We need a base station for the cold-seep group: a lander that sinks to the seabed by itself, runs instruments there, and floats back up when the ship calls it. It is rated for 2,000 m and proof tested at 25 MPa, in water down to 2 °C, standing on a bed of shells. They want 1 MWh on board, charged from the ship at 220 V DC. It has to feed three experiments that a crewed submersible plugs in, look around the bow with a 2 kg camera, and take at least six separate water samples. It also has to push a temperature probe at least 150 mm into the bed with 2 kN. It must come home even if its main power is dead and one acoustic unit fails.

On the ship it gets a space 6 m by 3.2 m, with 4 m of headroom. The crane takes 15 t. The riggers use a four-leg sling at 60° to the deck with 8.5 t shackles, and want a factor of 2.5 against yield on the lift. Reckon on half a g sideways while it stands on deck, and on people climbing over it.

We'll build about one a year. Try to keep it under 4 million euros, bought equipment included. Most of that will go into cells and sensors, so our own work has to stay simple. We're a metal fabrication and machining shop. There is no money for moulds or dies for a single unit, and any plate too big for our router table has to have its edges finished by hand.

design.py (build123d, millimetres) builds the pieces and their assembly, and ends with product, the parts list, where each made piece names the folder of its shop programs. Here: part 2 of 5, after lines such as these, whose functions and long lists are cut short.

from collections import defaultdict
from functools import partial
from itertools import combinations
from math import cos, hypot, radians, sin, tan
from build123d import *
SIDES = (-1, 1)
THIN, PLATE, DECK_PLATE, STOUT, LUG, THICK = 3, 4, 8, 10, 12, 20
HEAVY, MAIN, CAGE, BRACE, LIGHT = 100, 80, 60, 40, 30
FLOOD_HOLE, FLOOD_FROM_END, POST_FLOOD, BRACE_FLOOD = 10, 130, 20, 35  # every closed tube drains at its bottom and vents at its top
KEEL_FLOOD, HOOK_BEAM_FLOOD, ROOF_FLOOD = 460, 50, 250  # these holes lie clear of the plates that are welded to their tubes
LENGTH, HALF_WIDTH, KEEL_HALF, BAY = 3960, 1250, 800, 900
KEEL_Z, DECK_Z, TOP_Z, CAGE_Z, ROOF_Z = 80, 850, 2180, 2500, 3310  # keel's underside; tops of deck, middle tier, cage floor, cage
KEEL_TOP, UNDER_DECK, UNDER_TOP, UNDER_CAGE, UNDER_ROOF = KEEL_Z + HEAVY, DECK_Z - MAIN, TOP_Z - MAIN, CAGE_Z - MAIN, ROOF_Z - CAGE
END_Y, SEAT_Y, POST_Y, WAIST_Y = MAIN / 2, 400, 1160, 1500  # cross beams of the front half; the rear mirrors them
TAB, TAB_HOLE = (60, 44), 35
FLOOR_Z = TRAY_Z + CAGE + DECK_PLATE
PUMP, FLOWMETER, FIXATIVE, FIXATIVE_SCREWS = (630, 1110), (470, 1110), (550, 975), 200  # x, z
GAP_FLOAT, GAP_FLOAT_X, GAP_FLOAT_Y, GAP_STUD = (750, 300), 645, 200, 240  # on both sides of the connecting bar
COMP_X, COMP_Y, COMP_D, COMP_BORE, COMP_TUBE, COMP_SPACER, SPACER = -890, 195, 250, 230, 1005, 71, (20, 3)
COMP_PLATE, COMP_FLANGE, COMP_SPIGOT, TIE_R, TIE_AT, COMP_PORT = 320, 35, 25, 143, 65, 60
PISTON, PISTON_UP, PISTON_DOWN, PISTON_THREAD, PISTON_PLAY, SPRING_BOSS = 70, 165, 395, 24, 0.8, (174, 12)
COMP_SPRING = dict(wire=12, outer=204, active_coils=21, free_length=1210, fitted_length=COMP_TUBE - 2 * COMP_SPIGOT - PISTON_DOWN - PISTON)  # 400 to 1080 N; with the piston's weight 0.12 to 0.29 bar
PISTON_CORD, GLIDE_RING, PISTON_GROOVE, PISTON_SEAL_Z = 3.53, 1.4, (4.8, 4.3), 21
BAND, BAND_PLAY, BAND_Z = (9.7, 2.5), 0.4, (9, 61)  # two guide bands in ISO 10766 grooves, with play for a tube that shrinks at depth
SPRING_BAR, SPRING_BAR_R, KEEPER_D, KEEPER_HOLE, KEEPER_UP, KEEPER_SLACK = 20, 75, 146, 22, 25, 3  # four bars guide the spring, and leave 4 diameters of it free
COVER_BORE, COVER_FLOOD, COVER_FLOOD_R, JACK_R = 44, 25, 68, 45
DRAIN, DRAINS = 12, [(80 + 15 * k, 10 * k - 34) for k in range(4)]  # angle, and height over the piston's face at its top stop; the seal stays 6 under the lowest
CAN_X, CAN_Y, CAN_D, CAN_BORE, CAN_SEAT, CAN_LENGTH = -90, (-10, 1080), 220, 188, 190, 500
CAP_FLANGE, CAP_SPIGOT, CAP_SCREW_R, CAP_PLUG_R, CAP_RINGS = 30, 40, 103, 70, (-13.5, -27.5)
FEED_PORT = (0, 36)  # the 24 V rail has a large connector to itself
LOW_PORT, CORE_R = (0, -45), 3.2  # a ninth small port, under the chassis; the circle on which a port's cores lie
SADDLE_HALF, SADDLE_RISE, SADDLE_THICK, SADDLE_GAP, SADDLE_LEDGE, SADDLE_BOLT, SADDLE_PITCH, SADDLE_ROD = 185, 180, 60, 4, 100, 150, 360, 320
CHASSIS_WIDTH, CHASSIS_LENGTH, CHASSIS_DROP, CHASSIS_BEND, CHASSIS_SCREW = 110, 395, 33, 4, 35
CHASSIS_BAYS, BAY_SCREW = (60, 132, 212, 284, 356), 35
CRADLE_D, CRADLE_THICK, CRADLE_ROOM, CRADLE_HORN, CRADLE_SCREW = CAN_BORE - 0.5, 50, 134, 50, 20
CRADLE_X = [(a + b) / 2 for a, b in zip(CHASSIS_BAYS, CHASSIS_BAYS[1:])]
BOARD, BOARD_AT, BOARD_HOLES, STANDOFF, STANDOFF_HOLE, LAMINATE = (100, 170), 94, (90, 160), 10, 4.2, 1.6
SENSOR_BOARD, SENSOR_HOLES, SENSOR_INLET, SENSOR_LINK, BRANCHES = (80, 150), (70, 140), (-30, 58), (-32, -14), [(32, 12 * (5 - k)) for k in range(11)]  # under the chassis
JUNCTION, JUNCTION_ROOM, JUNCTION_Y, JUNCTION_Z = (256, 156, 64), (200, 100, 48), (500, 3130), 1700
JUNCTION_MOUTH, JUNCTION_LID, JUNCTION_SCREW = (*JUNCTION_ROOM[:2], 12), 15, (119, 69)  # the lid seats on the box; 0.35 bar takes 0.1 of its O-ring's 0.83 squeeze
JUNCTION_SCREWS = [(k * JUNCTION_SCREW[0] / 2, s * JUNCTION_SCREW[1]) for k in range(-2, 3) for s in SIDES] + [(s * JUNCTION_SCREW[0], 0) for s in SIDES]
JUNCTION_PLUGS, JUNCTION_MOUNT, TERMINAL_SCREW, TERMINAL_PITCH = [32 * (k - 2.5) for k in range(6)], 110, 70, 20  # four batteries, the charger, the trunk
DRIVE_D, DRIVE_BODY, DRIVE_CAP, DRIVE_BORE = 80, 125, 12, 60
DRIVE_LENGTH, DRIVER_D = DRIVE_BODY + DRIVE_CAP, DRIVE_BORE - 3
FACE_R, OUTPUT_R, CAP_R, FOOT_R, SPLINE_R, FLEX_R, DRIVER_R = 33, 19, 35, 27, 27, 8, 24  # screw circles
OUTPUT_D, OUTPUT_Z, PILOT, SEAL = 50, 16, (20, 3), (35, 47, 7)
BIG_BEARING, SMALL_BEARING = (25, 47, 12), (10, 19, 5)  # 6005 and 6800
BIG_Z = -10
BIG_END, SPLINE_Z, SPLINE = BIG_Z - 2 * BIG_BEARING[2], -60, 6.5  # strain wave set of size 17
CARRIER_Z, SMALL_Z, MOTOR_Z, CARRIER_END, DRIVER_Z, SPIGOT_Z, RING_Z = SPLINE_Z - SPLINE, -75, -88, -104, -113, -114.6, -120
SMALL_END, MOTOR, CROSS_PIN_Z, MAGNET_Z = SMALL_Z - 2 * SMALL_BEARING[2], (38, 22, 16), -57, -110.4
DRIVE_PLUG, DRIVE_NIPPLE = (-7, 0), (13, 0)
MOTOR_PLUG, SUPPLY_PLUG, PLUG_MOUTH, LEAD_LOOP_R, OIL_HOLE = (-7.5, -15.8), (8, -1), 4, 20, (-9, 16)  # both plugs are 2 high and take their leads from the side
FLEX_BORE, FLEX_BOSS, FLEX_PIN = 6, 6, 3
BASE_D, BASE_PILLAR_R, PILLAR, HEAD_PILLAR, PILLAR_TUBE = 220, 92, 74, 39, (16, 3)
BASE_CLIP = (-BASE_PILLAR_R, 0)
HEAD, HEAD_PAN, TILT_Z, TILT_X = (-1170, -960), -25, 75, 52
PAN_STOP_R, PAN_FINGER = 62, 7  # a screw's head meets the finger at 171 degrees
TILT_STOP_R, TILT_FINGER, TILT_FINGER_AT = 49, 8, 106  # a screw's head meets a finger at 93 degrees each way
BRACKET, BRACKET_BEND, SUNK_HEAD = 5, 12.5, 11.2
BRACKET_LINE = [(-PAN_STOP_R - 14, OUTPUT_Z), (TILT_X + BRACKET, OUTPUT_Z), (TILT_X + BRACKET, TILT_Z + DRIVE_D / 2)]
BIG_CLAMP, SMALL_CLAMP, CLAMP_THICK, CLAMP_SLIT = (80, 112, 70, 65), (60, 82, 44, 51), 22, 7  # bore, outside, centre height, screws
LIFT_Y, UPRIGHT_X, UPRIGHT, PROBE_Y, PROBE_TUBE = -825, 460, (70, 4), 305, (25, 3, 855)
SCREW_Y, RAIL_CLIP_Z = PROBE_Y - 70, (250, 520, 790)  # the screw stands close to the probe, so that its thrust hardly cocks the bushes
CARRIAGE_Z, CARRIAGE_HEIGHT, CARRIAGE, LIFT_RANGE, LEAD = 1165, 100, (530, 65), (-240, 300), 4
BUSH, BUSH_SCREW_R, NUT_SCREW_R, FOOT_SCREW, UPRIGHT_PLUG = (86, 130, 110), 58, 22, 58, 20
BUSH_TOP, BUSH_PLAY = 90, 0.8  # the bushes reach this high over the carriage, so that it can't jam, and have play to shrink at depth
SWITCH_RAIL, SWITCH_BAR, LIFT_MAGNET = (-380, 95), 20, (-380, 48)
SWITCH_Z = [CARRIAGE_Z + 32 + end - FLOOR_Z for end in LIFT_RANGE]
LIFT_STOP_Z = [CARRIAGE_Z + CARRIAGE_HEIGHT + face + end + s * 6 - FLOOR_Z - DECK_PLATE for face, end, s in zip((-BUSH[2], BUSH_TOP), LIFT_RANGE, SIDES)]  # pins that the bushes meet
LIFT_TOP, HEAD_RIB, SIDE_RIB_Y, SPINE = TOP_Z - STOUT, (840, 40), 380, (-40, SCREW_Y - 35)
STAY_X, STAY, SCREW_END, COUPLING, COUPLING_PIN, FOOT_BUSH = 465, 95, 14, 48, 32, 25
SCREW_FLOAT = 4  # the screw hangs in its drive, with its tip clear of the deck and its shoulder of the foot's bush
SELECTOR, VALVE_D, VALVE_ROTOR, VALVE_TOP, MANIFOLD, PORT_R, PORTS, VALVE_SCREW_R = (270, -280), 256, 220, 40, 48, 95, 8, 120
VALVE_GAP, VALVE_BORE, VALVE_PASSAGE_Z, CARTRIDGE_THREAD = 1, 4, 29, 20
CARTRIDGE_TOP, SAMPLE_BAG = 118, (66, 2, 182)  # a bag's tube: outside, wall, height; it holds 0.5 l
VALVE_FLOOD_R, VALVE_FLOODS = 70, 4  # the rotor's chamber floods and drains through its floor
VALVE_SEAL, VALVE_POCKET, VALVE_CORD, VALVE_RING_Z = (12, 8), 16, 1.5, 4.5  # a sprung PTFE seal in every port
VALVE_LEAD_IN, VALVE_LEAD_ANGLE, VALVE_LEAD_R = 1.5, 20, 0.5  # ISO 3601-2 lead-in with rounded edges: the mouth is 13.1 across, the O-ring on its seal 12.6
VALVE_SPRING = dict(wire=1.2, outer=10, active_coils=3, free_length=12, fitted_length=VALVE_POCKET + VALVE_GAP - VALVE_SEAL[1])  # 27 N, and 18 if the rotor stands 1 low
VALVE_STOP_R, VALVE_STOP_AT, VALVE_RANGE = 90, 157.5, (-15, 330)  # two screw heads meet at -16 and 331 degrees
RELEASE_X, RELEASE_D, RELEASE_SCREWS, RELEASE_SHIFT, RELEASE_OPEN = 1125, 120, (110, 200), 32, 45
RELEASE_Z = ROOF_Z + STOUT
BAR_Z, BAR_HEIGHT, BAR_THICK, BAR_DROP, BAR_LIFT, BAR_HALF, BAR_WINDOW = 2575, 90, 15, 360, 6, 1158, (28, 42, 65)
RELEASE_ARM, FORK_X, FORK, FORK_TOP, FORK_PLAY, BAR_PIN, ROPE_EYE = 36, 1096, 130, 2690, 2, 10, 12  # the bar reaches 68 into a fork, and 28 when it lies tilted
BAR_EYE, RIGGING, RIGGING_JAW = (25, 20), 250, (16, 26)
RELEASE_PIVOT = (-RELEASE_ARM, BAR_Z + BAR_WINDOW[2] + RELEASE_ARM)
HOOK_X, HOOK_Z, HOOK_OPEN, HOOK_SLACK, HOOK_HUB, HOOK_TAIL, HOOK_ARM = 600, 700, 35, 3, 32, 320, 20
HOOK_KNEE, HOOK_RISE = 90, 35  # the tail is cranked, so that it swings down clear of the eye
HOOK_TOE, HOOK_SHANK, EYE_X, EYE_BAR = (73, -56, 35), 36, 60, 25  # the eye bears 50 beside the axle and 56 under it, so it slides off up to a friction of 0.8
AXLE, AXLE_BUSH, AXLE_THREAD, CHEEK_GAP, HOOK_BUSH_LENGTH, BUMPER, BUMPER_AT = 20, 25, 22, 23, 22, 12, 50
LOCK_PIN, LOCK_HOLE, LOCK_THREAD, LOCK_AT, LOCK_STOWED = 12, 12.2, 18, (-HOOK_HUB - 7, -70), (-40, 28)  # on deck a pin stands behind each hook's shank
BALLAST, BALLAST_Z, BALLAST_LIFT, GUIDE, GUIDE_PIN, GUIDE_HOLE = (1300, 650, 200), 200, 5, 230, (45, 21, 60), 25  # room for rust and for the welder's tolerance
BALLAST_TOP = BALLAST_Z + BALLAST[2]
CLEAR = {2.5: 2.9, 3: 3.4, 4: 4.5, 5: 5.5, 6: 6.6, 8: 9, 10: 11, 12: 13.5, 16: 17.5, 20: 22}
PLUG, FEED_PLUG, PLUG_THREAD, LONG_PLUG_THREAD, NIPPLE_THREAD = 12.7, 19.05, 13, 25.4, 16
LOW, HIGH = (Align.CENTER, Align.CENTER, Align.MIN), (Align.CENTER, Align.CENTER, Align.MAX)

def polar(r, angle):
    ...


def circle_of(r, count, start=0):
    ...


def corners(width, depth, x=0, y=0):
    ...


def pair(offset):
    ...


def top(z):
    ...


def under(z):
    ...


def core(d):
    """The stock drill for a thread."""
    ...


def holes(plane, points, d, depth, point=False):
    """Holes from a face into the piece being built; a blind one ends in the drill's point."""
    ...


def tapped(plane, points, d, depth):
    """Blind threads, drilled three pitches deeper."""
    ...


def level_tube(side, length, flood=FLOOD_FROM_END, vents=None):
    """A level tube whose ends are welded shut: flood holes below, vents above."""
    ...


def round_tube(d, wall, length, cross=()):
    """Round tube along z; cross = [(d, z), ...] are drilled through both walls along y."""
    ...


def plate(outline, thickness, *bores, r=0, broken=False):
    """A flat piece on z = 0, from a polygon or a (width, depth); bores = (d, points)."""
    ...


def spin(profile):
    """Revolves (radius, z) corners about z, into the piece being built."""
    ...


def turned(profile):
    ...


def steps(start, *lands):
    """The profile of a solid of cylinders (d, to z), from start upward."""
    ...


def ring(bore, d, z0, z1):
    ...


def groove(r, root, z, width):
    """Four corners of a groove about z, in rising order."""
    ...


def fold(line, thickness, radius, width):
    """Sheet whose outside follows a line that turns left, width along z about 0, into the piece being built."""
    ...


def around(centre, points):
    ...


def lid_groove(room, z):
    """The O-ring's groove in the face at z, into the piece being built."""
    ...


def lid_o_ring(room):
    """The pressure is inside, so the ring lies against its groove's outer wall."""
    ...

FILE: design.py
def make_compensator_tube():
    """Each mouth leads the seals in at 20 degrees. Filled on deck, the piston stands level with the drains, and the sea water runs off it."""
    end = [(COMP_BORE / 2, 5), (COMP_BORE / 2 + 1.8, 0), (COMP_D / 2, 0)]
    full = COMP_SPIGOT + PISTON_DOWN + PISTON_UP + PISTON
    with BuildPart() as part:
        spin(end + [(r, COMP_TUBE - z) for r, z in end[::-1]])
        for angle, height in DRAINS:
            holes(Plane((*polar(COMP_D / 2, angle), full + height), z_dir=(*polar(1, angle), 0)), [(0, 0)], DRAIN, COMP_D - COMP_BORE)
    return part.part


# ISO 3601-2 groove for an O-ring of 5.33 section: squeezed a fifth, 72% full
RING_GROOVE, RING_DEPTH, RING_CORD = 7.2, 4.3, 5.33
COMP_SEAL_R, PISTON_R = COMP_BORE / 2 - 0.15, (COMP_BORE - PISTON_PLAY) / 2
COMP_RIM = [(COMP_PLATE / 2 - 1, -COMP_FLANGE), (COMP_PLATE / 2, 1 - COMP_FLANGE), (COMP_PLATE / 2, -1), (COMP_PLATE / 2 - 1, 0), (COMP_SEAL_R, 0)]
COMP_LEAD_IN = [(COMP_SEAL_R, COMP_SPIGOT - 2), (COMP_SEAL_R - 1, COMP_SPIGOT)]
COMPENSATOR_PLATE = [(0, -COMP_FLANGE), *COMP_RIM, *groove(COMP_SEAL_R, COMP_BORE / 2 - RING_DEPTH, COMP_SPIGOT / 2, RING_GROOVE), *COMP_LEAD_IN, (0, COMP_SPIGOT)]
COMPENSATOR_COVER = [(COVER_BORE / 2, -COMP_FLANGE), *COMP_RIM, *COMP_LEAD_IN, (COVER_BORE / 2, COMP_SPIGOT)]
BAND_ROOT = (COMP_BORE - BAND_PLAY) / 2 - BAND[1]
PISTON_TOP = PISTON + SPRING_BOSS[1]
PISTON_PROFILE = [(0, 0), (PISTON_R - 1, 0), (PISTON_R, 2), *groove(PISTON_R, BAND_ROOT, BAND_Z[0], BAND[0]), *groove(PISTON_R, COMP_BORE / 2 - PISTON_GROOVE[1], PISTON_SEAL_Z, PISTON_GROOVE[0]),
                  *groove(PISTON_R, BAND_ROOT, BAND_Z[1], BAND[0]), (PISTON_R, PISTON - 2), (PISTON_R - 1, PISTON), (SPRING_BOSS[0] / 2, PISTON), (SPRING_BOSS[0] / 2, PISTON_TOP - 2),
                  (SPRING_BOSS[0] / 2 - 2, PISTON_TOP), (0, PISTON_TOP)]
SPRING_BAR_LENGTH = COMP_SPRING["fitted_length"] - PISTON_UP - SPRING_BOSS[1]  # the bars' tips are the piston's top stop
SPRING_BAR_PROFILE = [(0, 0), (SPRING_BAR / 2 - 0.5, 0), (SPRING_BAR / 2, 0.5), (SPRING_BAR / 2, SPRING_BAR_LENGTH - 15), (SPRING_BAR / 4, SPRING_BAR_LENGTH), (0, SPRING_BAR_LENGTH)]
SPRING_BARS, JACK_RODS = circle_of(SPRING_BAR_R, 4, TIE_AT), circle_of(JACK_R, 2, TIE_AT)
KEEPER_NUT_Z = PISTON_TOP + KEEPER_UP + STOUT + PISTON_DOWN + PISTON_UP + KEEPER_SLACK
STOP_ROD = KEEPER_NUT_Z + 23 - PISTON_TOP + PISTON_THREAD


def make_compensator_plate():
    with BuildPart() as part:
        spin(COMPENSATOR_PLATE)
        holes(top(0), circle_of(TIE_R, 4, TIE_AT), CLEAR[12], COMP_FLANGE)
        holes(under(-COMP_FLANGE), [(0, COMP_PORT)], core(8), COMP_FLANGE + COMP_SPIGOT)
        holes(under(-COMP_FLANGE), [(0, COMP_PORT)], 8, NIPPLE_THREAD + 2)
    return part.part


def make_compensator_cover():
    """The sea's end: 3500 mm2 of openings flood and vent the spring's room, and let a hose in to rinse it."""
    with BuildPart() as part:
        spin(COMPENSATOR_COVER)
        holes(top(0), circle_of(TIE_R, 4, TIE_AT), CLEAR[12], COMP_FLANGE)
        holes(top(COMP_SPIGOT), circle_of(COVER_FLOOD_R, 4, TIE_AT + 45), COVER_FLOOD, COMP_FLANGE + COMP_SPIGOT)
        holes(top(COMP_SPIGOT), JACK_RODS, CLEAR[12], COMP_FLANGE + COMP_SPIGOT)
    return part.part


def make_spring_bar():
    return turned(SPRING_BAR_PROFILE)


def make_spring_keeper():
    with BuildPart() as part:
        Cylinder(KEEPER_D / 2, STOUT, align=LOW)
        Hole(KEEPER_HOLE / 2)
        holes(top(STOUT), SPRING_BARS, SPRING_BAR, STOUT)
        holes(top(STOUT), JACK_RODS, CLEAR[16], STOUT)
    return part.part


def make_keeper_nut():
    with BuildPart() as part:
        spin([(0, 0), (17.25, 0), (17.25, 2.4), (11, 5), (0, 5)])
        hexagon(24, 0, 16)
        Hole(8)
    return part.part


def make_piston():
    with BuildPart() as part:
        spin(PISTON_PROFILE)
        tapped(top(PISTON_TOP), [(0, 0)], 16, PISTON_THREAD + 4)
        tapped(top(PISTON_TOP), JACK_RODS, 12, 18)
    return part.part


def make_guide_band():
    half = BAND[0] / 2 - 0.1
    with BuildPart() as part:
        spin(ring(2 * BAND_ROOT, COMP_BORE - BAND_PLAY, -half, half))
        with Locations((BAND_ROOT, 0, 0)):
            Box(4 * BAND[1], 4, 4 * BAND[0], rotation=(45, 0, 0), mode=Mode.SUBTRACT)
    return part.part


def make_glide_ring():
    half = PISTON_GROOVE[0] / 2 - 0.1
    return turned(ring(COMP_BORE - 2 * GLIDE_RING, COMP_BORE, -half, half))


def make_compensator_spring():
    return round_tube(COMP_SPRING["outer"], COMP_SPRING["wire"], COMP_SPRING["fitted_length"])


# ---------------------------------------------------------------- pressure housings

# At the proof pressure the tube's hoop stress is 197 MPa, against a yield of 275; deeper stations take Ti-6Al-4V
CAN_END = [(CAN_BORE / 2, CAP_SPIGOT + 6), (CAN_SEAT / 2, CAP_SPIGOT + 4), (CAN_SEAT / 2, 4), (CAN_SEAT / 2 + 1.3, 0), (CAN_D / 2 - 1, 0), (CAN_D / 2, 1)]
HOUSING_TUBE = CAN_END + [(r, CAN_LENGTH - z) for r, z in CAN_END[::-1]]
CAP_SEAL_R = CAN_SEAT / 2 - 0.05
CAP_GROOVE, BACK_UP = 7.9, 1.5  # over 10 MPa each O-ring has a back-up ring on its dry side, in Parker's groove for one back-up
HOUSING_CAP = [(0, -CAP_SPIGOT), (CAP_SEAL_R - 1, -CAP_SPIGOT), (CAP_SEAL_R, 3 - CAP_SPIGOT), *(p for z in CAP_RINGS[::-1] for p in groove(CAP_SEAL_R, CAN_SEAT / 2 - RING_DEPTH, z, CAP_GROOVE)),
               (CAP_SEAL_R, 0), (CAN_D / 2, 0), (CAN_D / 2, CAP_FLANGE - 1), (CAN_D / 2 - 1, CAP_FLANGE), (0, CAP_FLANGE)]
CAP_SCREWS, CAP_PLUGS = circle_of(CAP_SCREW_R, 6), [*circle_of(CAP_PLUG_R, 8, 22.5), LOW_PORT]
JACK_SCREWS = circle_of(CAP_SCREW_R, 3, 30)  # three M6x70 screws, run in here, bear on the tube's end and push the cap out


def make_housing_tube():
    with BuildPart() as part:
        spin(HOUSING_TUBE)
        for end in (top(CAN_LENGTH), under(0)):
            tapped(end, CAP_SCREWS, 6, 18)
    return part.part


def make_back_up_ring():
    with BuildPart() as part:
        spin(ring(CAN_SEAT - 2 * RING_DEPTH, 2 * CAP_SEAL_R, 0, BACK_UP))
        with Locations((CAP_SEAL_R, 0, BACK_UP / 2)):
            Box(4 * RING_DEPTH, 0.5, 4 * BACK_UP, rotation=(45, 0, 0), mode=Mode.SUBTRACT)
    return part.part


def cap_ports(points, d):
    holes(top(CAP_FLANGE), points, core(d), CAP_FLANGE + CAP_SPIGOT)
    holes(top(CAP_FLANGE), points, d, PLUG_THREAD + 3)


def make_blind_cap():
    with BuildPart() as part:
        spin(HOUSING_CAP)
        holes(top(CAP_FLANGE), CAP_SCREWS, CLEAR[6], CAP_FLANGE)
        holes(top(CAP_FLANGE), JACK_SCREWS, 6, CAP_FLANGE)
        cap_ports([(0, 0)], PLUG)
    return part.part


def make_connector_cap():
    with BuildPart() as part:
        spin(HOUSING_CAP)
        holes(top(CAP_FLANGE), CAP_SCREWS, CLEAR[6], CAP_FLANGE)
        holes(top(CAP_FLANGE), JACK_SCREWS, 6, CAP_FLANGE)
        cap_ports(CAP_PLUGS, PLUG)
        cap_ports([FEED_PORT], FEED_PLUG)
        tapped(under(-CAP_SPIGOT), pair(CHASSIS_SCREW), 6, 12)
    return part.part


CHASSIS_LINE = [(0, 14), (0, -CHASSIS_DROP), (CHASSIS_LENGTH, -CHASSIS_DROP)]  # x runs from the cap into the tube


def make_chassis():
    with BuildPart() as part:
        fold(CHASSIS_LINE, THIN, CHASSIS_BEND, CHASSIS_WIDTH)
        holes(Plane.YZ.offset(THIN), [(0, s * CHASSIS_SCREW) for s in SIDES], CLEAR[6], THIN)
        tray = Plane.XZ.offset(CHASSIS_DROP)
        holes(tray, [(x, s * BAY_SCREW) for x in CHASSIS_BAYS for s in SIDES], CLEAR[4], THIN)
        holes(tray, [(x, s * CRADLE_SCREW) for x in CRADLE_X for s in SIDES], CLEAR[4], THIN)
        holes(tray, corners(*BOARD_HOLES[::-1], x=BOARD_AT) + corners(*SENSOR_HOLES[::-1], x=BOARD_AT), STANDOFF_HOLE, THIN)
    return part.part


def make_cradle():
    """Carries the chassis in the tube's bore, and its heat to the wall: four take the converters' 110 W to the sea at about 30 K."""
    with BuildPart() as part:
        with BuildSketch():
            Circle(CRADLE_D / 2)
            with Locations((0, -CHASSIS_DROP)):
                RectangleRounded(CRADLE_ROOM, CRADLE_D, 11, align=(Align.CENTER, Align.MIN), mode=Mode.SUBTRACT)
            with Locations((0, CRADLE_HORN)):
                Rectangle(CRADLE_D, CRADLE_D, align=(Align.CENTER, Align.MIN), mode=Mode.SUBTRACT)
        extrude(amount=CRADLE_THICK)
        tapped(Plane(origin=(0, -CHASSIS_DROP, CRADLE_THICK / 2), x_dir=(1, 0, 0), z_dir=(0, 1, 0)), pair(CRADLE_SCREW), 4, 10)
    return part.part


def make_control_board():
    return plate(BOARD, LAMINATE, (3.2, corners(*BOARD_HOLES)), r=3)


def make_sensor_board():
    return plate(SENSOR_BOARD, LAMINATE, (3.2, corners(*SENSOR_HOLES)), r=3)


def make_saddle():
    with BuildPart() as part:
        with BuildSketch() as outline:
            with Locations((0, -SADDLE_GAP / 2)):
                Rectangle(2 * SADDLE_HALF, SADDLE_RISE - SADDLE_GAP / 2, align=(Align.CENTER, Align.MAX))
            fillet(outline.vertices(), 4)
            Circle(CAN_D / 2, mode=Mode.SUBTRACT)
        extrude(amount=SADDLE_THICK)
        holes(Plane.XZ.offset(SADDLE_RISE), [(s * SADDLE_BOLT, SADDLE_THICK / 2) for s in SIDES], CLEAR[10], SADDLE_RISE)
    return part.part


def make_saddle_cap():
    shoulder, crown = SADDLE_BOLT + 14, SADDLE_BOLT - 30
    with BuildPart() as part:
        with BuildSketch() as outline:
            with BuildLine():
                right = [(crown, SADDLE_LEDGE), (shoulder, SADDLE_LEDGE), (SADDLE_HALF, SADDLE_LEDGE - 40), (SADDLE_HALF, SADDLE_GAP / 2)]
                Polyline(*right, *((-x, y) for x, y in right[::-1]))
                ThreePointArc((-crown, SADDLE_LEDGE), (0, SADDLE_HALF), (crown, SADDLE_LEDGE))
            make_face()
            fillet([v for v in outline.vertices() if abs(abs(v.X) - crown) < 1], 12)
            Circle(CAN_D / 2, mode=Mode.SUBTRACT)
        extrude(amount=SADDLE_THICK)
        holes(Plane.XZ, [(s * SADDLE_BOLT, SADDLE_THICK / 2) for s in SIDES], CLEAR[10], SADDLE_LEDGE)
    return part.part


def make_junction_box():
    with BuildPart() as part:
        with BuildSketch():
            RectangleRounded(*JUNCTION[:2], 12)
        extrude(amount=JUNCTION[2])
        with BuildSketch(top(JUNCTION[2])):
            RectangleRounded(*JUNCTION_MOUTH)
        extrude(amount=-JUNCTION_ROOM[2], mode=Mode.SUBTRACT)
        lid_groove(JUNCTION_MOUTH, JUNCTION[2])
        tapped(top(JUNCTION[2]), JUNCTION_SCREWS, 5, 16)
        tapped(top(JUNCTION[2] - JUNCTION_ROOM[2]), pair(TERMINAL_SCREW), 4, 10.5)
        tapped(under(0), pair(JUNCTION_MOUNT), 6, 15)
        holes(Plane.XZ.offset(JUNCTION[1] / 2), [(x, JUNCTION[2] / 2) for x in JUNCTION_PLUGS], PLUG, (JUNCTION[1] - JUNCTION_ROOM[1]) / 2)
        holes(Plane.YZ.offset(JUNCTION[0] / 2), [(25, JUNCTION[2] / 2)], 8, (JUNCTION[0] - JUNCTION_ROOM[0]) / 2)
    return part.part


def make_junction_o_ring():
    return lid_o_ring(JUNCTION_MOUTH)


def make_junction_lid():
    return plate(JUNCTION[:2], JUNCTION_LID, (CLEAR[5], JUNCTION_SCREWS), r=12)


# ---------------------------------------------------------------- oil-filled drive

FACE_SCREWS, OUTPUT_SCREWS, FOOT_SCREWS = (circle_of(r, 4, 45) for r in (FACE_R, OUTPUT_R, FOOT_R))
DRIVE_CAP_SCREWS, SPLINE_SCREWS, FLEX_SCREWS, DRIVER_SCREWS = circle_of(CAP_R, 4), circle_of(SPLINE_R, 4, 45), circle_of(FLEX_R, 4), circle_of(DRIVER_R, 3, 90)
FLEX_PINS = circle_of(FLEX_R, 2, 45)  # the shaft's spigot centres the flexspline, and two pins carry its torque
BIG_CLIP, SMALL_CLIP = (49.5, 1.75, 1.85), (20, 1, 1.1)  # DIN 472: groove, ring, groove's width
SMALL_CLIP_BORE = 16.2  # a spiral ring has no lugs: it bears on the outer ring only, 1.6 clear of the inner ring and 2.1 of the wave generator's hub
R_OUT, R_BORE, R_BIG, R_SMALL = DRIVE_D / 2, DRIVE_BORE / 2, BIG_BEARING[1] / 2, SMALL_BEARING[1] / 2
DRIVE_HOUSING = [(R_BORE + 0.8, -DRIVE_BODY), (R_OUT - 0.5, -DRIVE_BODY), (R_OUT, 0.5 - DRIVE_BODY), (R_OUT, -1), (R_OUT - 1, 0), (SEAL[1] / 2 + 0.5, 0), (SEAL[1] / 2, -1), (SEAL[1] / 2, -SEAL[2]),
                 (20.5, -SEAL[2]), (20.5, BIG_Z), (R_BIG, BIG_Z), *groove(R_BIG, BIG_CLIP[0] / 2, BIG_END - BIG_CLIP[2] / 2, BIG_CLIP[2])[::-1], (R_BIG, SPLINE_Z + 0.5), (R_BIG + 0.5, SPLINE_Z),
                 (R_BORE, SPLINE_Z), (R_BORE, 2 - DRIVE_BODY)]
R_SHAFT, R_SPIGOT = BIG_BEARING[0] / 2, FLEX_BORE / 2 - 0.005
OUTPUT_SHAFT = [(0, BIG_END - 4), (R_SPIGOT - 0.4, BIG_END - 4), (R_SPIGOT, BIG_END - 3.4), (R_SPIGOT, BIG_END + 0.2), (R_SHAFT - 0.5, BIG_END + 0.2),
                (R_SHAFT, BIG_END + 0.7), (R_SHAFT, BIG_Z), (15, BIG_Z), (15, BIG_Z + 0.5), (SEAL[0] / 2 - 1, BIG_Z + 0.5), (SEAL[0] / 2, BIG_Z + 2.5), (SEAL[0] / 2, 2),
                (OUTPUT_D / 2, 2), (OUTPUT_D / 2, OUTPUT_Z - 0.5), (OUTPUT_D / 2 - 0.5, OUTPUT_Z), (PILOT[0] / 2 - 0.02, OUTPUT_Z), (PILOT[0] / 2 - 0.02, OUTPUT_Z + PILOT[1] - 0.5), (PILOT[0] / 2 - 0.5, OUTPUT_Z + PILOT[1]), (0, OUTPUT_Z + PILOT[1])]
MOTOR_CARRIER = [(MOTOR[0] / 2 + 0.5, CARRIER_END), (R_BORE - 0.5, CARRIER_END), (R_BORE - 0.02, CARRIER_END + 0.5), (R_BORE - 0.02, CARRIER_Z - 0.5), (R_BORE - 0.5, CARRIER_Z), (23, CARRIER_Z), (23, SMALL_Z + 4),
                 (R_SMALL + 0.3, SMALL_Z + 4), (R_SMALL, SMALL_Z + 3.7), *groove(R_SMALL, SMALL_CLIP[0] / 2, SMALL_Z + SMALL_CLIP[2] / 2, SMALL_CLIP[2])[::-1], (R_SMALL, SMALL_END), (8.3, SMALL_END),
                 (8.3, MOTOR_Z + 1), (MOTOR[0] / 2 - 1.5, MOTOR_Z + 1), (MOTOR[0] / 2 - 1.5, MOTOR_Z), (MOTOR[0] / 2 + 0.02, MOTOR_Z), (MOTOR[0] / 2 + 0.02, CARRIER_END + 0.5)]
R_ROTOR = SMALL_BEARING[0] / 2
ROTOR_SHAFT = [(3.05, MAGNET_Z), (R_ROTOR - 0.3, MAGNET_Z), (R_ROTOR - 0.02, MAGNET_Z + 0.3), (R_ROTOR - 0.02, MOTOR_Z), (6, MOTOR_Z), (6, SMALL_END), (R_ROTOR, SMALL_END), (R_ROTOR, SMALL_Z - 0.5), (R_ROTOR - 0.3, SMALL_Z - 0.2),
               (3.99, SMALL_Z - 0.2), (3.99, CROSS_PIN_Z + 3.7), (3.7, CROSS_PIN_Z + 4), (0, CROSS_PIN_Z + 4), (0, MAGNET_Z + 2.5), (3.05, MAGNET_Z + 2.5)]
DRIVE_CAP_PROFILE = [(0, -DRIVE_LENGTH), (R_OUT - 1, -DRIVE_LENGTH), (R_OUT, 1 - DRIVE_LENGTH), (R_OUT, -DRIVE_BODY), (R_BORE - 0.03, -DRIVE_BODY), *groove(R_BORE - 0.03, R_BORE - 1.6, RING_Z, 2.65),
                     (R_BORE - 0.03, SPIGOT_Z - 1), (R_BORE - 0.5, SPIGOT_Z), (21, SPIGOT_Z), (21, 1 - DRIVE_BODY), (0, 1 - DRIVE_BODY)]


def make_drive_housing():
    with BuildPart() as part:
        spin(DRIVE_HOUSING)
        tapped(top(0), FACE_SCREWS, 5, 12)
        tapped(under(SPLINE_Z), SPLINE_SCREWS, 3, 8)
        tapped(under(-DRIVE_BODY), DRIVE_CAP_SCREWS, 4, 10)
    return part.part


def make_output_shaft():
    with BuildPart() as part:
        spin(OUTPUT_SHAFT)
        tapped(top(OUTPUT_Z), OUTPUT_SCREWS, 5, 9.5)
        tapped(under(BIG_END + 0.2), FLEX_SCREWS, 4, 10)
        holes(under(BIG_END + 0.2), [(-x, y) for x, y in FLEX_PINS], FLEX_PIN, 7, point=True)
    return part.part


def make_motor_carrier():
    with BuildPart() as part:
        spin(MOTOR_CARRIER)
        holes(top(CARRIER_Z), SPLINE_SCREWS, CLEAR[3], CARRIER_Z - CARRIER_END)
    return part.part


def make_rotor_shaft():
    with BuildPart() as part:
        spin(ROTOR_SHAFT)
        holes(Plane.XZ.offset(4), [(0, CROSS_PIN_Z)], 2, 8)
    return part.part


def make_drive_cap():
    with BuildPart() as part:
        spin(DRIVE_CAP_PROFILE)
        holes(top(-DRIVE_BODY), DRIVE_CAP_SCREWS, CLEAR[4], DRIVE_CAP)
        holes(top(1 - DRIVE_BODY), [DRIVE_PLUG], PLUG, DRIVE_CAP + 1)
        holes(top(1 - DRIVE_BODY), [DRIVE_NIPPLE], 8, DRIVE_CAP + 1)
        tapped(under(-DRIVE_LENGTH), FOOT_SCREWS, 4, 8)
        tapped(top(SPIGOT_Z), DRIVER_SCREWS, 2.5, 6)
    return part.part


def make_driver_board():
    with BuildPart() as part:
        Cylinder(DRIVER_D / 2, LAMINATE, align=LOW)
        holes(top(LAMINATE), DRIVER_SCREWS, 2.7, LAMINATE)
        holes(top(LAMINATE), [OIL_HOLE], 3.2, LAMINATE)
    return part.part


def make_flexspline():
    with BuildPart() as part:
        boss = BIG_END - FLEX_BOSS
        spin([(FLEX_BORE / 2, BIG_END), (FLEX_BORE / 2, boss), (21.3, boss), (21.3, CARRIER_Z), (21.8, CARRIER_Z), (21.8, boss + 0.6), (14.5, boss + 0.6), (14.5, BIG_END)][::-1])
        holes(top(BIG_END), FLEX_SCREWS, CLEAR[4], FLEX_BOSS)
        holes(top(BIG_END), FLEX_PINS, FLEX_PIN, FLEX_BOSS)
    return part.part

def make_circular_spline():
    with BuildPart() as part:
        spin(ring(44, DRIVE_BORE - 0.02, CARRIER_Z, SPLINE_Z))
        holes(top(SPLINE_Z), SPLINE_SCREWS, CLEAR[3], SPLINE)
    return part.part


def make_wave_generator():
    with BuildPart() as part:
        spin([(4, SMALL_Z), (6, SMALL_Z), (6, CARRIER_Z), (21.1, CARRIER_Z), (21.1, SPLINE_Z), (7, SPLINE_Z), (7, CROSS_PIN_Z + 3), (4, CROSS_PIN_Z + 3)])
        holes(Plane.XZ.offset(7), [(0, CROSS_PIN_Z)], 2, 14)
    return part.part


def make_stator():
    return turned(ring(MOTOR[1] + 0.8, MOTOR[0], MOTOR_Z - MOTOR[2], MOTOR_Z))


def make_rotor():
    return turned(ring(SMALL_BEARING[0], MOTOR[1], MOTOR_Z - MOTOR[2], MOTOR_Z))


def make_lip_seal():
    (d, outside, width) = SEAL
    return turned([(d / 2, -width), (d / 2 + 1.5, -width), (d / 2 + 2.5, -2), (outside / 2 - 1.5, -2), (outside / 2 - 1.5, -width), (outside / 2, -width), (outside / 2, 0), (d / 2 + 1, 0), (d / 2, -3)])


def make_drive_base():
    with BuildPart() as part:
        Cylinder(BASE_D / 2, DECK_PLATE, align=LOW)
        Hole(21)
        face = top(DECK_PLATE)
        holes(face, circle_of(BASE_PILLAR_R, 3, 90) + DRIVE_CAP_SCREWS, CLEAR[8], DECK_PLATE)
        holes(face, FOOT_SCREWS, CLEAR[4], DECK_PLATE)
        holes(face, [BASE_CLIP], 4, DECK_PLATE)
    return part.part


def make_pillar():
    return round_tube(*PILLAR_TUBE, PILLAR)


def make_head_pillar():
    return round_tube(*PILLAR_TUBE, HEAD_PILLAR)


# ---------------------------------------------------------------- camera head and clamps

def make_tilt_bracket():
    with BuildPart() as part:
        fold(BRACKET_LINE, BRACKET, BRACKET_BEND, DRIVE_D)
        foot, cheek = Plane.XZ.offset(-OUTPUT_Z), Plane.YZ.offset(TILT_X + BRACKET)
        fillet(part.edges().filter_by(Axis.X).group_by(Axis.Y)[-1], 22)
        fillet(part.edges().filter_by(Axis.Y).group_by(Axis.X)[0], 36)
        holes(foot, [(0, 0)], PILOT[0], BRACKET)
        holes(foot, OUTPUT_SCREWS, CLEAR[5], BRACKET)
        holes(foot, [(-PAN_STOP_R, 0)], CLEAR[8], BRACKET)
        holes(cheek, [(TILT_Z, 0)], OUTPUT_D + 2, BRACKET)
        holes(cheek, around((TILT_Z, 0), FACE_SCREWS), CLEAR[5], BRACKET)
    return part.part


def make_pan_stop():
    with BuildPart() as part:
        with BuildSketch():
            Circle(DRIVE_D / 2 + 2)
            Rectangle(PAN_STOP_R + 4, PAN_FINGER, align=(Align.MIN, Align.CENTER))
        extrude(amount=LUG)
        Hole(OUTPUT_D / 2 + 1)
        with Locations(top(LUG)), Locations(*FACE_SCREWS):
            CounterSinkHole(CLEAR[5] / 2, SUNK_HEAD / 2, counter_sink_angle=90)
    return part.part


def make_tilt_stop():
    with BuildPart() as part:
        with BuildSketch():
            Circle(DRIVE_D / 2 + 1)
            for s in SIDES:
                Rectangle(TILT_STOP_R + 5, TILT_FINGER, rotation=90 + s * TILT_FINGER_AT, align=(Align.MIN, Align.CENTER))
        extrude(amount=DECK_PLATE)
        Hole(OUTPUT_D / 2 + 1)
        with Locations(top(DECK_PLATE)), Locations(*FACE_SCREWS):
            CounterSinkHole(CLEAR[5] / 2, SUNK_HEAD / 2, counter_sink_angle=90)
    return part.part


def make_camera_plate():
    with BuildPart() as part:
        with BuildSketch():
            RectangleRounded(2 * SMALL_CLAMP[3] + 24, OUTPUT_D + 4, 10)
            SlotCenterPoint((0, TILT_STOP_R / 2), (0, TILT_STOP_R), 24)
        extrude(amount=DECK_PLATE)
        Hole(PILOT[0] / 2)
        holes(top(DECK_PLATE), [(0, TILT_STOP_R)], CLEAR[8], DECK_PLATE)
        holes(top(DECK_PLATE), pair(SMALL_CLAMP[3]), 6, DECK_PLATE)
        with Locations(top(DECK_PLATE)), Locations(*OUTPUT_SCREWS):
            CounterSinkHole(CLEAR[5] / 2, SUNK_HEAD / 2, counter_sink_angle=90)
    return part.part


def clamp_ear(clamp):
    """Height of the faces that a ring clamp's screws bear on."""
    return clamp[2] - clamp[0] / 8


def ring_clamp(clamp):
    """A ring on a foot, slit on one side: the screw through the slit draws it shut."""
    bore, outside, height, screw = clamp
    half, ear = screw + 11, clamp_ear(clamp)
    with BuildPart() as part:
        with BuildSketch() as outline:
            with Locations((0, height)):
                Circle(outside / 2)
            Rectangle(2 * half, ear, align=(Align.CENTER, Align.MIN))
            fillet([v for v in outline.vertices() if abs(v.Y - ear) < 0.01], 3.5)
            with Locations((0, height)):
                Circle(bore / 2, mode=Mode.SUBTRACT)
            with Locations((0, ear - 12)):
                Rectangle(half, CLAMP_SLIT, align=(Align.MIN, Align.MAX), mode=Mode.SUBTRACT)
        extrude(amount=CLAMP_THICK / 2, both=True)
        holes(Plane.XZ, pair(screw), CLEAR[6], ear)
    return part.part


def make_ring_clamp():
    return ring_clamp(BIG_CLAMP)


def make_small_clamp():
    return ring_clamp(SMALL_CLAMP)


# ---------------------------------------------------------------- probe lift

UPRIGHT_LENGTH, RAIL_LENGTH = LIFT_TOP - FLOOR_Z - DECK_PLATE, LIFT_TOP - FLOOR_Z
UPRIGHT_PLUG_PROFILE = [(core(12) / 2, 0), (UPRIGHT[0] / 2 - UPRIGHT[1] - 1, 0), (UPRIGHT[0] / 2 - UPRIGHT[1] - 0.1, 1), (UPRIGHT[0] / 2 - UPRIGHT[1] - 0.1, UPRIGHT_PLUG), (core(12) / 2, UPRIGHT_PLUG)]
R_SLIDE = (UPRIGHT[0] + BUSH_PLAY) / 2
GUIDE_BUSH = [(R_SLIDE + 1, -BUSH[2]), (BUSH[0] / 2 - 1, -BUSH[2]), (BUSH[0] / 2, 1 - BUSH[2]), (BUSH[0] / 2, 0), (BUSH[1] / 2, 0), (BUSH[1] / 2, STOUT), (BUSH[0] / 2, STOUT),
              (BUSH[0] / 2, BUSH_TOP - 1), (BUSH[0] / 2 - 1, BUSH_TOP), (R_SLIDE + 1, BUSH_TOP), (R_SLIDE, BUSH_TOP - 1), (R_SLIDE, 1 - BUSH[2])]
SCREW_COUPLING = [(0, PILOT[1] + 0.5), (PILOT[0] / 2, PILOT[1] + 0.5), (PILOT[0] / 2, 0.5), (PILOT[0] / 2 + 0.5, 0), (OUTPUT_D / 2, 0), (OUTPUT_D / 2, 8), (14, 8), (14, COUPLING - 0.5), (13.5, COUPLING),
                  (SCREW_END / 2 + 0.5, COUPLING), (SCREW_END / 2, COUPLING - 0.5), (SCREW_END / 2, 14), (0, 14)]
SCREW_FOOT = [(SCREW_END / 2 + 0.1, 0), (30, 0), (30, LUG), (14, LUG), (14, FOOT_BUSH), (SCREW_END / 2 + 1, FOOT_BUSH), (SCREW_END / 2 + 0.1, FOOT_BUSH - 1)]
BUSH_SCREWS, NUT_SCREWS = circle_of(BUSH_SCREW_R, 2), circle_of(NUT_SCREW_R, 4, 45)
SCREW_AT = (0, SCREW_Y)
STAY_SCREWS = [(s * STAY_X, -TAB_HOLE - LIFT_Y) for s in SIDES]
COUPLING_Z = TOP_Z - OUTPUT_Z  # the coupling hangs from here


def make_upright():
    return round_tube(*UPRIGHT, UPRIGHT_LENGTH, cross=[(6, 60), (6, UPRIGHT_LENGTH - 60), *((BUMPER, z) for z in LIFT_STOP_Z)])


def make_upright_foot():
    return plate((2 * FOOT_SCREW + 30, UPRIGHT[0] + 20), DECK_PLATE, (CLEAR[8], pair(FOOT_SCREW)), r=14)


def make_upright_plug():
    with BuildPart() as part:
        spin(UPRIGHT_PLUG_PROFILE)
        Hole(6)
    return part.part


def make_carriage_plate():
    (x, y), arm = CARRIAGE, 40
    right = [(x, -y), (x, y), (2 * arm, y), (arm, y + 2 * arm), (arm, PROBE_Y + arm)]
    return plate([*right, *((-a, b) for a, b in right[::-1])], STOUT, (BUSH[0] + 0.3, pair(UPRIGHT_X)), (32.4, [SCREW_AT]), (PROBE_TUBE[0] + 0.3, [(0, PROBE_Y)]),
                 (5, around(SCREW_AT, NUT_SCREWS) + [p for bush in pair(UPRIGHT_X) for p in around(bush, BUSH_SCREWS)]), (6, [LIFT_MAGNET]), r=10, broken=True)


def make_carriage_web():
    return plate((2 * CARRIAGE[0] - 30, CARRIAGE_HEIGHT - 2 * STOUT), DECK_PLATE)


def make_carriage_spine():
    return plate((SPINE[1] - SPINE[0], CARRIAGE_HEIGHT - 2 * STOUT), DECK_PLATE)


def make_guide_bush():
    with BuildPart() as part:
        spin(GUIDE_BUSH)
        holes(top(STOUT), BUSH_SCREWS, CLEAR[5], STOUT)
    return part.part


def make_probe_tube():
    return round_tube(*PROBE_TUBE, cross=[(CLEAR[6], 20)])


def make_lift_head():
    x, y, back = UPRIGHT_X + 50, SCREW_Y + 70, -4 - LIFT_Y
    right = [(x, -55), (x, back), (x - STAY - 10, back), (x - STAY - 10, y + 100), (x - STAY - 110, y)]
    return plate([*right, *((-a, b) for a, b in right[::-1])], STOUT, (OUTPUT_D + 2, [SCREW_AT]), (CLEAR[5], around(SCREW_AT, FACE_SCREWS)), (CLEAR[12], pair(UPRIGHT_X)),
                 (CLEAR[8], [SWITCH_RAIL]), (CLEAR[10], STAY_SCREWS), r=12, broken=True)


def make_head_rib():
    half, height = HEAD_RIB[0] / 2, HEAD_RIB[1]
    return plate([(-half, 0), (half, 0), (half, STOUT), (half / 3, height), (-half / 3, height), (-half, STOUT)], STOUT)


def make_switch_rail():
    with BuildPart() as part:
        Box(SWITCH_BAR, SWITCH_BAR, RAIL_LENGTH, align=LOW)
        for end in (top(RAIL_LENGTH), under(0)):
            tapped(end, [(0, 0)], 8, 16)
        holes(Plane.XZ.offset(SWITCH_BAR / 2), [(0, z + s * 20) for z in SWITCH_Z for s in SIDES] + [(0, z) for z in RAIL_CLIP_Z], 4, SWITCH_BAR)
    return part.part


def make_screw_coupling():
    with BuildPart() as part:
        spin(SCREW_COUPLING)
        holes(top(8), OUTPUT_SCREWS, CLEAR[5], 8)
        holes(Plane.XZ.offset(14), [(0, COUPLING_PIN)], 5, 28)
    return part.part


def make_screw_foot():
    with BuildPart() as part:
        spin(SCREW_FOOT)
        holes(top(LUG), pair(NUT_SCREW_R), CLEAR[5], LUG)
    return part.part


def make_lead_screw():  # Tr20x4
    shoulder = COUPLING_Z - COUPLING
    with BuildPart() as part:
        spin(steps(FLOOR_Z + SCREW_FLOAT, (SCREW_END, FLOOR_Z + FOOT_BUSH + SCREW_FLOAT), (20, shoulder), (SCREW_END - 0.03, shoulder + 32)))
        holes(Plane.XZ.offset(7), [(0, COUPLING_Z - COUPLING_PIN)], 5, SCREW_END)
    return part.part


def make_lead_nut():
    with BuildPart() as part:
        spin([(10.05, -34), (16, -34), (16, 0), (28, 0), (28, STOUT), (10.05, STOUT)])
        holes(top(STOUT), NUT_SCREWS, CLEAR[5], STOUT)
    return part.part


def make_probe_head():
    with BuildPart() as part:
        spin([(0, -390), (6, -360), (6, -215), (14, -205), (14, -150), (40, -140), (40, -20), (18, -10), (18, 0), (9.4, 0), (9.4, 35), (0, 35)])
        holes(Plane.XZ.offset(10), [(0, 20)], CLEAR[6], 20)
    return part.part


def make_reed_switch():
    return plate((SWITCH_BAR, 54), LUG, (CLEAR[4], [(0, s * 20) for s in SIDES]), r=3)


def make_lift_magnet():
    return turned(steps(-8, (6, 0), (26, 24)))


# ---------------------------------------------------------------- sample selector

VALVE_SCREWS, VALVE_PORTS = circle_of(VALVE_SCREW_R, 4, 180 / PORTS), circle_of(PORT_R, PORTS)
VALVE_BODY = [(OUTPUT_D / 2 + 1, 0), (VALVE_D / 2 - 1, 0), (VALVE_D / 2, 1), (VALVE_D / 2, VALVE_TOP), (VALVE_ROTOR / 2 + 1, VALVE_TOP), (VALVE_ROTOR / 2 + 1, 8), (OUTPUT_D / 2 + 1, 8)]
VALVE_FACE, VALVE_SEAT = VALVE_TOP - VALVE_GAP, OUTPUT_Z + 9
VALVE_DISC = [(0, OUTPUT_Z + PILOT[1] + 0.5), (PILOT[0] / 2 + 0.02, OUTPUT_Z + PILOT[1] + 0.5), (PILOT[0] / 2 + 0.02, OUTPUT_Z), (VALVE_ROTOR / 2, OUTPUT_Z), (VALVE_ROTOR / 2, VALVE_FACE), (0, VALVE_FACE)]
VALVE_SINK, VALVE_PLUG, VALVE_STOP, ROTOR_STOP = 10, 10, polar(VALVE_STOP_R, VALVE_STOP_AT), (-VALVE_STOP_R, 0)
SEAL_PORTS, R_SEAL = [(0, 0), *VALVE_PORTS], VALVE_SEAL[0] / 2 - 0.04
R_MOUTH = VALVE_SEAL[0] / 2 + VALVE_LEAD_IN * tan(radians(VALVE_LEAD_ANGLE))
VALVE_SEAL_PROFILE = [(VALVE_BORE / 2, 0), (R_SEAL - 0.3, 0), (R_SEAL, 0.3), *groove(R_SEAL, VALVE_SEAL[0] / 2 - 0.8 * VALVE_CORD, VALVE_RING_Z, 2),
                      (R_SEAL, VALVE_SEAL[1] - 0.5), (R_SEAL - 0.3, VALVE_SEAL[1]), (VALVE_BORE / 2, VALVE_SEAL[1])]
MANIFOLD_PROFILE = [(0, 0), (VALVE_D / 2, 0), (VALVE_D / 2, MANIFOLD - 1), (VALVE_D / 2 - 1, MANIFOLD), (0, MANIFOLD)]


def make_valve_body():
    with BuildPart() as part:
        spin(VALVE_BODY)
        holes(top(8), FACE_SCREWS, CLEAR[5], 8)
        holes(top(8), [VALVE_STOP], CLEAR[6], 8)
        holes(top(8), circle_of(VALVE_FLOOD_R, VALVE_FLOODS), FLOOD_HOLE, 8)
        tapped(top(VALVE_TOP), VALVE_SCREWS, 6, 17)
    return part.part


def make_valve_rotor():  # its plugged cross bore joins the middle port to one of the eight; its plain face shuts the others
    rim = Plane.YZ.offset(VALVE_ROTOR / 2)
    with BuildPart() as part:
        spin(VALVE_DISC)
        holes(rim, [(0, VALVE_PASSAGE_Z)], core(PLUG), VALVE_ROTOR / 2 + VALVE_BORE / 2, point=True)
        holes(rim, [(0, VALVE_PASSAGE_Z)], PLUG, VALVE_PLUG + 1)
        holes(top(VALVE_FACE), SEAL_PORTS[:2], VALVE_BORE, VALVE_FACE - VALVE_PASSAGE_Z)
        holes(top(VALVE_FACE), OUTPUT_SCREWS, CLEAR[5], VALVE_FACE - OUTPUT_Z)
        holes(top(VALVE_FACE), OUTPUT_SCREWS, VALVE_SINK, VALVE_FACE - VALVE_SEAT)
        tapped(under(OUTPUT_Z), [(-ROTOR_STOP[0], 0)], 6, 14)
    return part.part


def make_valve_seal():
    return turned(VALVE_SEAL_PROFILE)


def make_valve_spring():
    return round_tube(VALVE_SPRING["outer"], VALVE_SPRING["wire"], VALVE_SPRING["fitted_length"])


def make_valve_plug():
    with BuildPart() as part:
        Cylinder(PLUG / 2, VALVE_PLUG, align=HIGH)
        hexagon(6, -5, 5, Mode.SUBTRACT)
    return part.part


MANIFOLD_THREADS = ((8, [(0, 0), VALVE_PORTS[0]], NIPPLE_THREAD + 2), (10, VALVE_PORTS[1:], CARTRIDGE_THREAD + 1))  # inlet and flushing port; sample ports


def make_manifold():
    with BuildPart() as part:
        spin(MANIFOLD_PROFILE)
        for d, ports, depth in MANIFOLD_THREADS:
            tapped(top(MANIFOLD), ports, d, depth)
            holes(top(MANIFOLD), ports, VALVE_BORE, MANIFOLD)
        holes(top(MANIFOLD), VALVE_SCREWS, CLEAR[6], MANIFOLD)
        holes(under(0), SEAL_PORTS, VALVE_SEAL[0], VALVE_POCKET)
        with Locations(*SEAL_PORTS):
            Cone(R_MOUTH, VALVE_SEAL[0] / 2, VALVE_LEAD_IN, align=LOW, mode=Mode.SUBTRACT)
        fillet([e for e in part.edges().filter_by(GeomType.CIRCLE) if VALVE_SEAL[0] / 2 <= round(e.radius, 2) < VALVE_SEAL[0] and e.arc_center.Z < VALVE_POCKET / 2], VALVE_LEAD_R)
    return part.part


def make_filter_cartridge():
    return turned([(2, -CARTRIDGE_THREAD), (5, -CARTRIDGE_THREAD), (5, 0), (22, 0), (27, 6), (27, 110), (22, CARTRIDGE_TOP), (6, CARTRIDGE_TOP), (6, CARTRIDGE_TOP + 8), (2, CARTRIDGE_TOP + 8)])


def make_sample_bag():  # drawn full; its collar sits on the cartridge's outlet
    d, wall, height = SAMPLE_BAG
    r = d / 2
    return turned([(6, 0), (r, 0), (r, height), (0, height), (0, height - wall), (r - wall, height - wall), (r - wall, 10), (6, 10)])


# ---------------------------------------------------------------- ballast release

BUMPERS = [tuple(Vector(*at).rotate(Axis.Z, angle))[:2] for at, angle in (((BUMPER_AT, HOOK_ARM + BUMPER / 2), HOOK_RISE + HOOK_SLACK), ((-HOOK_HUB - BUMPER / 2, -BUMPER_AT), -HOOK_OPEN))]  # over the tail; behind the shank
GRIP = CHEEK_GAP + 2 * LUG
AXLE_SHOULDER = -GRIP - 0.5  # the nut seats here, and doesn't draw the cheeks together
AXLE_END = AXLE_SHOULDER - AXLE_THREAD
HOOK_AXLE = [(0, AXLE_END), (6.5, AXLE_END), (8, AXLE_END + 1.5), (8, AXLE_SHOULDER - 4), (6.5, AXLE_SHOULDER - 4), (6.5, AXLE_SHOULDER), (AXLE / 2 - 0.4, AXLE_SHOULDER), (AXLE / 2 - 0.03, AXLE_SHOULDER + 0.4),
             (AXLE / 2 - 0.03, 0), (15, 0), (15, 7), (14, 8), (0, 8)]
HOOK_BUSH = [(AXLE / 2 + 0.1, 0), (AXLE_BUSH / 2 - 0.5, 0), (AXLE_BUSH / 2 + 0.045, 1), (AXLE_BUSH / 2 + 0.045, HOOK_BUSH_LENGTH), (AXLE / 2 + 0.1, HOOK_BUSH_LENGTH)]  # its bore closes when pressed in and wet
GUIDE_LENGTH = UNDER_DECK - LUG - BALLAST_TOP - BALLAST_LIFT
GUIDE_PIN_PROFILE = [(0, -GUIDE_PIN[2]), (GUIDE_PIN[1] / 2 - 4, -GUIDE_PIN[2]), (GUIDE_PIN[1] / 2, 10 - GUIDE_PIN[2]), (GUIDE_PIN[1] / 2, 0), (GUIDE_PIN[0] / 2, 0), (GUIDE_PIN[0] / 2, GUIDE_LENGTH), (0, GUIDE_LENGTH)]
GUIDES = [(s * HOOK_X, s * GUIDE) for s in SIDES]
BAR_PINS = [(s * (FORK_X - LUG / 2 - BAR_PIN / 2 - FORK_PLAY), BAR_HEIGHT - 12) for s in SIDES]
BAR_EYES = [(s * BAR_EYE[0], BAR_EYE[1]) for s in SIDES]


def make_hook_beam():
    return level_tube(MAIN, LENGTH - 2 * WAIST_Y - MAIN, flood=HOOK_BEAM_FLOOD)


def make_hook_cheek():
    height = UNDER_DECK - HOOK_Z
    outline = [(-78, -92), (-18, -92), (30, -40), (48, 0), (48, 48), (32, height), (-32, height), (-78, 0)]
    return plate(outline, LUG, (AXLE, [(0, 0)]), (BUMPER, BUMPERS), (LOCK_HOLE, [LOCK_AT, LOCK_STOWED]), r=3)


def make_ballast_hook():  # x points inboard
    toe, seat, depth = HOOK_TOE
    with BuildPart() as part:
        with BuildSketch() as outline:
            Polygon((-HOOK_HUB, 0), (-HOOK_HUB, seat - depth), (toe - 15, seat - depth), (toe, seat - 15), (toe, seat), (HOOK_SHANK, seat), (HOOK_SHANK, 0), align=None)
            fillet([v for v in outline.vertices() if v.Y < -1], 3)
            Circle(HOOK_HUB)
            knee = Vector(HOOK_KNEE, 0).rotate(Axis.Z, HOOK_RISE)
            for end in (Vector(0, 0), Vector(HOOK_TAIL, 0)):
                SlotCenterPoint((knee + end) / 2, knee, 2 * HOOK_ARM)
        extrude(amount=THICK)
        Hole(AXLE_BUSH / 2)
        holes(top(THICK), [(HOOK_TAIL, 0)], ROPE_EYE, THICK)
    return part.part


def make_hook_bush():
    return turned(HOOK_BUSH)


def make_hook_axle():
    return turned(HOOK_AXLE)


def make_guide_pin():
    return turned(GUIDE_PIN_PROFILE)


def make_ballast():
    return plate(BALLAST[:2], BALLAST[2], (GUIDE_HOLE, GUIDES), r=25)


def make_ballast_eye():
    seat = HOOK_Z + HOOK_TOE[1] - BALLAST_TOP
    with BuildPart() as part:
        with BuildSketch() as outline:
            Polygon((-90, 0), (90, 0), (45, seat + EYE_BAR), (-45, seat + EYE_BAR), align=None)
            fillet(outline.vertices().group_by(Axis.Y)[-1], 15)
            with Locations((0, seat)):
                RectangleRounded(THICK + 12, 70, 4, align=(Align.CENTER, Align.MAX), mode=Mode.SUBTRACT)
        extrude(amount=THICK)
    return part.part


def make_bar_fork():  # its arms are welded between the cage's two middle beams, so that forks, bar and releases share one weldment
    half, slot, arm, floor = FORK / 2, BAR_THICK / 2 + FORK_PLAY, GAP_FLOAT_Y - MAIN / 2, BAR_Z - BAR_DROP
    right = [(slot, floor), (slot, FORK_TOP - 6), (slot + 6, FORK_TOP), (26, FORK_TOP), (half, FORK_TOP - 70), (half, CAGE_Z - 10), (arm, CAGE_Z - 10), (arm, UNDER_CAGE + 10), (half, UNDER_CAGE + 10), (half, TOP_Z + 10)]
    return plate([*right, *((-x, y) for x, y in right[::-1])][::-1], LUG)


def make_connecting_bar():
    width, height, seat = BAR_WINDOW
    with BuildPart() as part:
        with BuildSketch():
            Rectangle(2 * BAR_HALF, BAR_HEIGHT, align=(Align.CENTER, Align.MIN))
            with Locations(*((s * RELEASE_X, seat) for s in SIDES)):
                RectangleRounded(width, height, 2, align=(Align.CENTER, Align.MAX), mode=Mode.SUBTRACT)
        extrude(amount=BAR_THICK)
        holes(top(BAR_THICK), BAR_EYES, CLEAR[10], BAR_THICK)
        holes(top(BAR_THICK), BAR_PINS, BAR_PIN, BAR_THICK)
    return part.part


def make_rigging_screw():  # it hangs along -z from its jaw's pin
    gap, width = RIGGING_JAW
    with BuildPart() as part:
        with BuildSketch(Plane.XZ):
            SlotCenterPoint((0, -14), (0, 0), 24)
        extrude(amount=width / 2, both=True)
        with Locations((0, 0, -BAR_EYE[1] - 6)):
            Box(width, gap, 2 * width, align=LOW, mode=Mode.SUBTRACT)
        holes(Plane.XZ.offset(width / 2), [(0, 0)], 10.5, width)
        spin(steps(10 - RIGGING, (10, 50 - RIGGING), (18, -75), (10, -36)))
        with Locations((0, 0, -RIGGING)):
            Torus(11, 4, rotation=(90, 0, 0))
    return part.part


def make_lock_pin():
    tip = -GRIP - LOCK_THREAD
    return turned([(0, tip), (LOCK_PIN / 2 - 1, tip), (LOCK_PIN / 2, tip + 1), (LOCK_PIN / 2, 0), (10, 0), (10, 20), (17, 26), (17, 34), (0, 34)])


def make_release_body():
    y, z = RELEASE_PIVOT[0], RELEASE_PIVOT[1] - RELEASE_Z
    foot = BAR_Z + BAR_HEIGHT + BAR_LIFT - RELEASE_Z
    with BuildPart() as part:
        spin([(0, -490), (40, -490), (RELEASE_D / 2, -460), (RELEASE_D / 2, LUG), (45, LUG), (45, 90), (38, 95), (38, 145), (25, 160), (0, 160)])
        with BuildSketch():
            RectangleRounded(RELEASE_SCREWS[0] + 30, RELEASE_SCREWS[1] + 30, 15)
        extrude(amount=LUG)
        holes(top(LUG), corners(*RELEASE_SCREWS), CLEAR[8], LUG)
        with BuildSketch(*(Plane.YZ.offset(s * 12.2) for s in SIDES)):
            Polygon((12, -490), (-35, -490), (y - 20, z + 40), (y - 20, z - 20), (y + 18, z - 20), (y + 18, foot), (12, foot), align=None)
        extrude(amount=4, both=True)
        with Locations((0, y, z)):
            Cylinder(8, 30, rotation=(0, 90, 0))
    return part.part


def make_release_hook():
    seat = BAR_Z + BAR_WINDOW[2] - RELEASE_PIVOT[1]
    with BuildPart() as part:
        with BuildSketch(Plane.YZ):
            Polygon((-18, 0), (-14, seat - 16), (RELEASE_ARM + 6, seat - 16), (RELEASE_ARM + 12, seat - 10), (RELEASE_ARM + 12, seat), (22, seat), (18, 0), align=None)
            Circle(18)
            Circle(8.05, mode=Mode.SUBTRACT)
        extrude(amount=8, both=True)
    return part.part


# ---------------------------------------------------------------- bought units

def lamp_body(d, head, back, front, port):
    """A pressure case about z that looks along +z, with a seat for its port and a plug at the back."""
    return turned([(0, -back - 35), (10, -back - 35), (10, -back), (d / 2 - 4, -back), (d / 2, 4 - back), (d / 2, front - 45), (head / 2, front - 35), (head / 2, front - 3), (head / 2 - 3, front),
                   (port / 2, front), (port / 2, front - 12), (0, front - 12)])


def make_floodlight():
    return lamp_body(BIG_CLAMP[0], 130, 60, 90, 104)


def make_floodlight_port():
    return turned(steps(78, (104, 88)))


def make_shelf_camera():
    return lamp_body(BIG_CLAMP[0], BIG_CLAMP[0] + 6, 70, 60, 60)


def make_shelf_camera_port():
    return turned(steps(48, (60, 58)))


def make_head_camera():
    return lamp_body(SMALL_CLAMP[0], SMALL_CLAMP[0] + 6, 35, 78, 46)


def make_head_camera_port():
    return turned(steps(66, (46, 76)))


def make_ctd():
    with BuildPart() as part:
        spin(steps(-240, (70, -234), (16, -140), (BIG_CLAMP[0], CLAMP_THICK / 2), (88, 45), (20, 75)))  # the end cap rests on the clamp
        with PolarLocations(30, 4), Locations((0, 0, -234)):
            Cylinder(3, 94, align=LOW)
    return part.part


def make_pump():
    return turned(steps(-50, (BIG_CLAMP[0], CLAMP_THICK / 2), (88, 115), (150, 175), (60, 183), (12, 205)))  # the gear case rests on the clamp


def make_flowmeter():
    return turned(steps(-65, (12, -45), (SMALL_CLAMP[0], 45), (12, 65)))


def make_fixative_tank():
    with BuildPart() as part:
        Box(300, 75, 110, align=LOW)
        fillet(part.edges().filter_by(Axis.X), 10)
        holes(under(0), pair(FIXATIVE_SCREWS / 2), 8, 20)
    return part.part
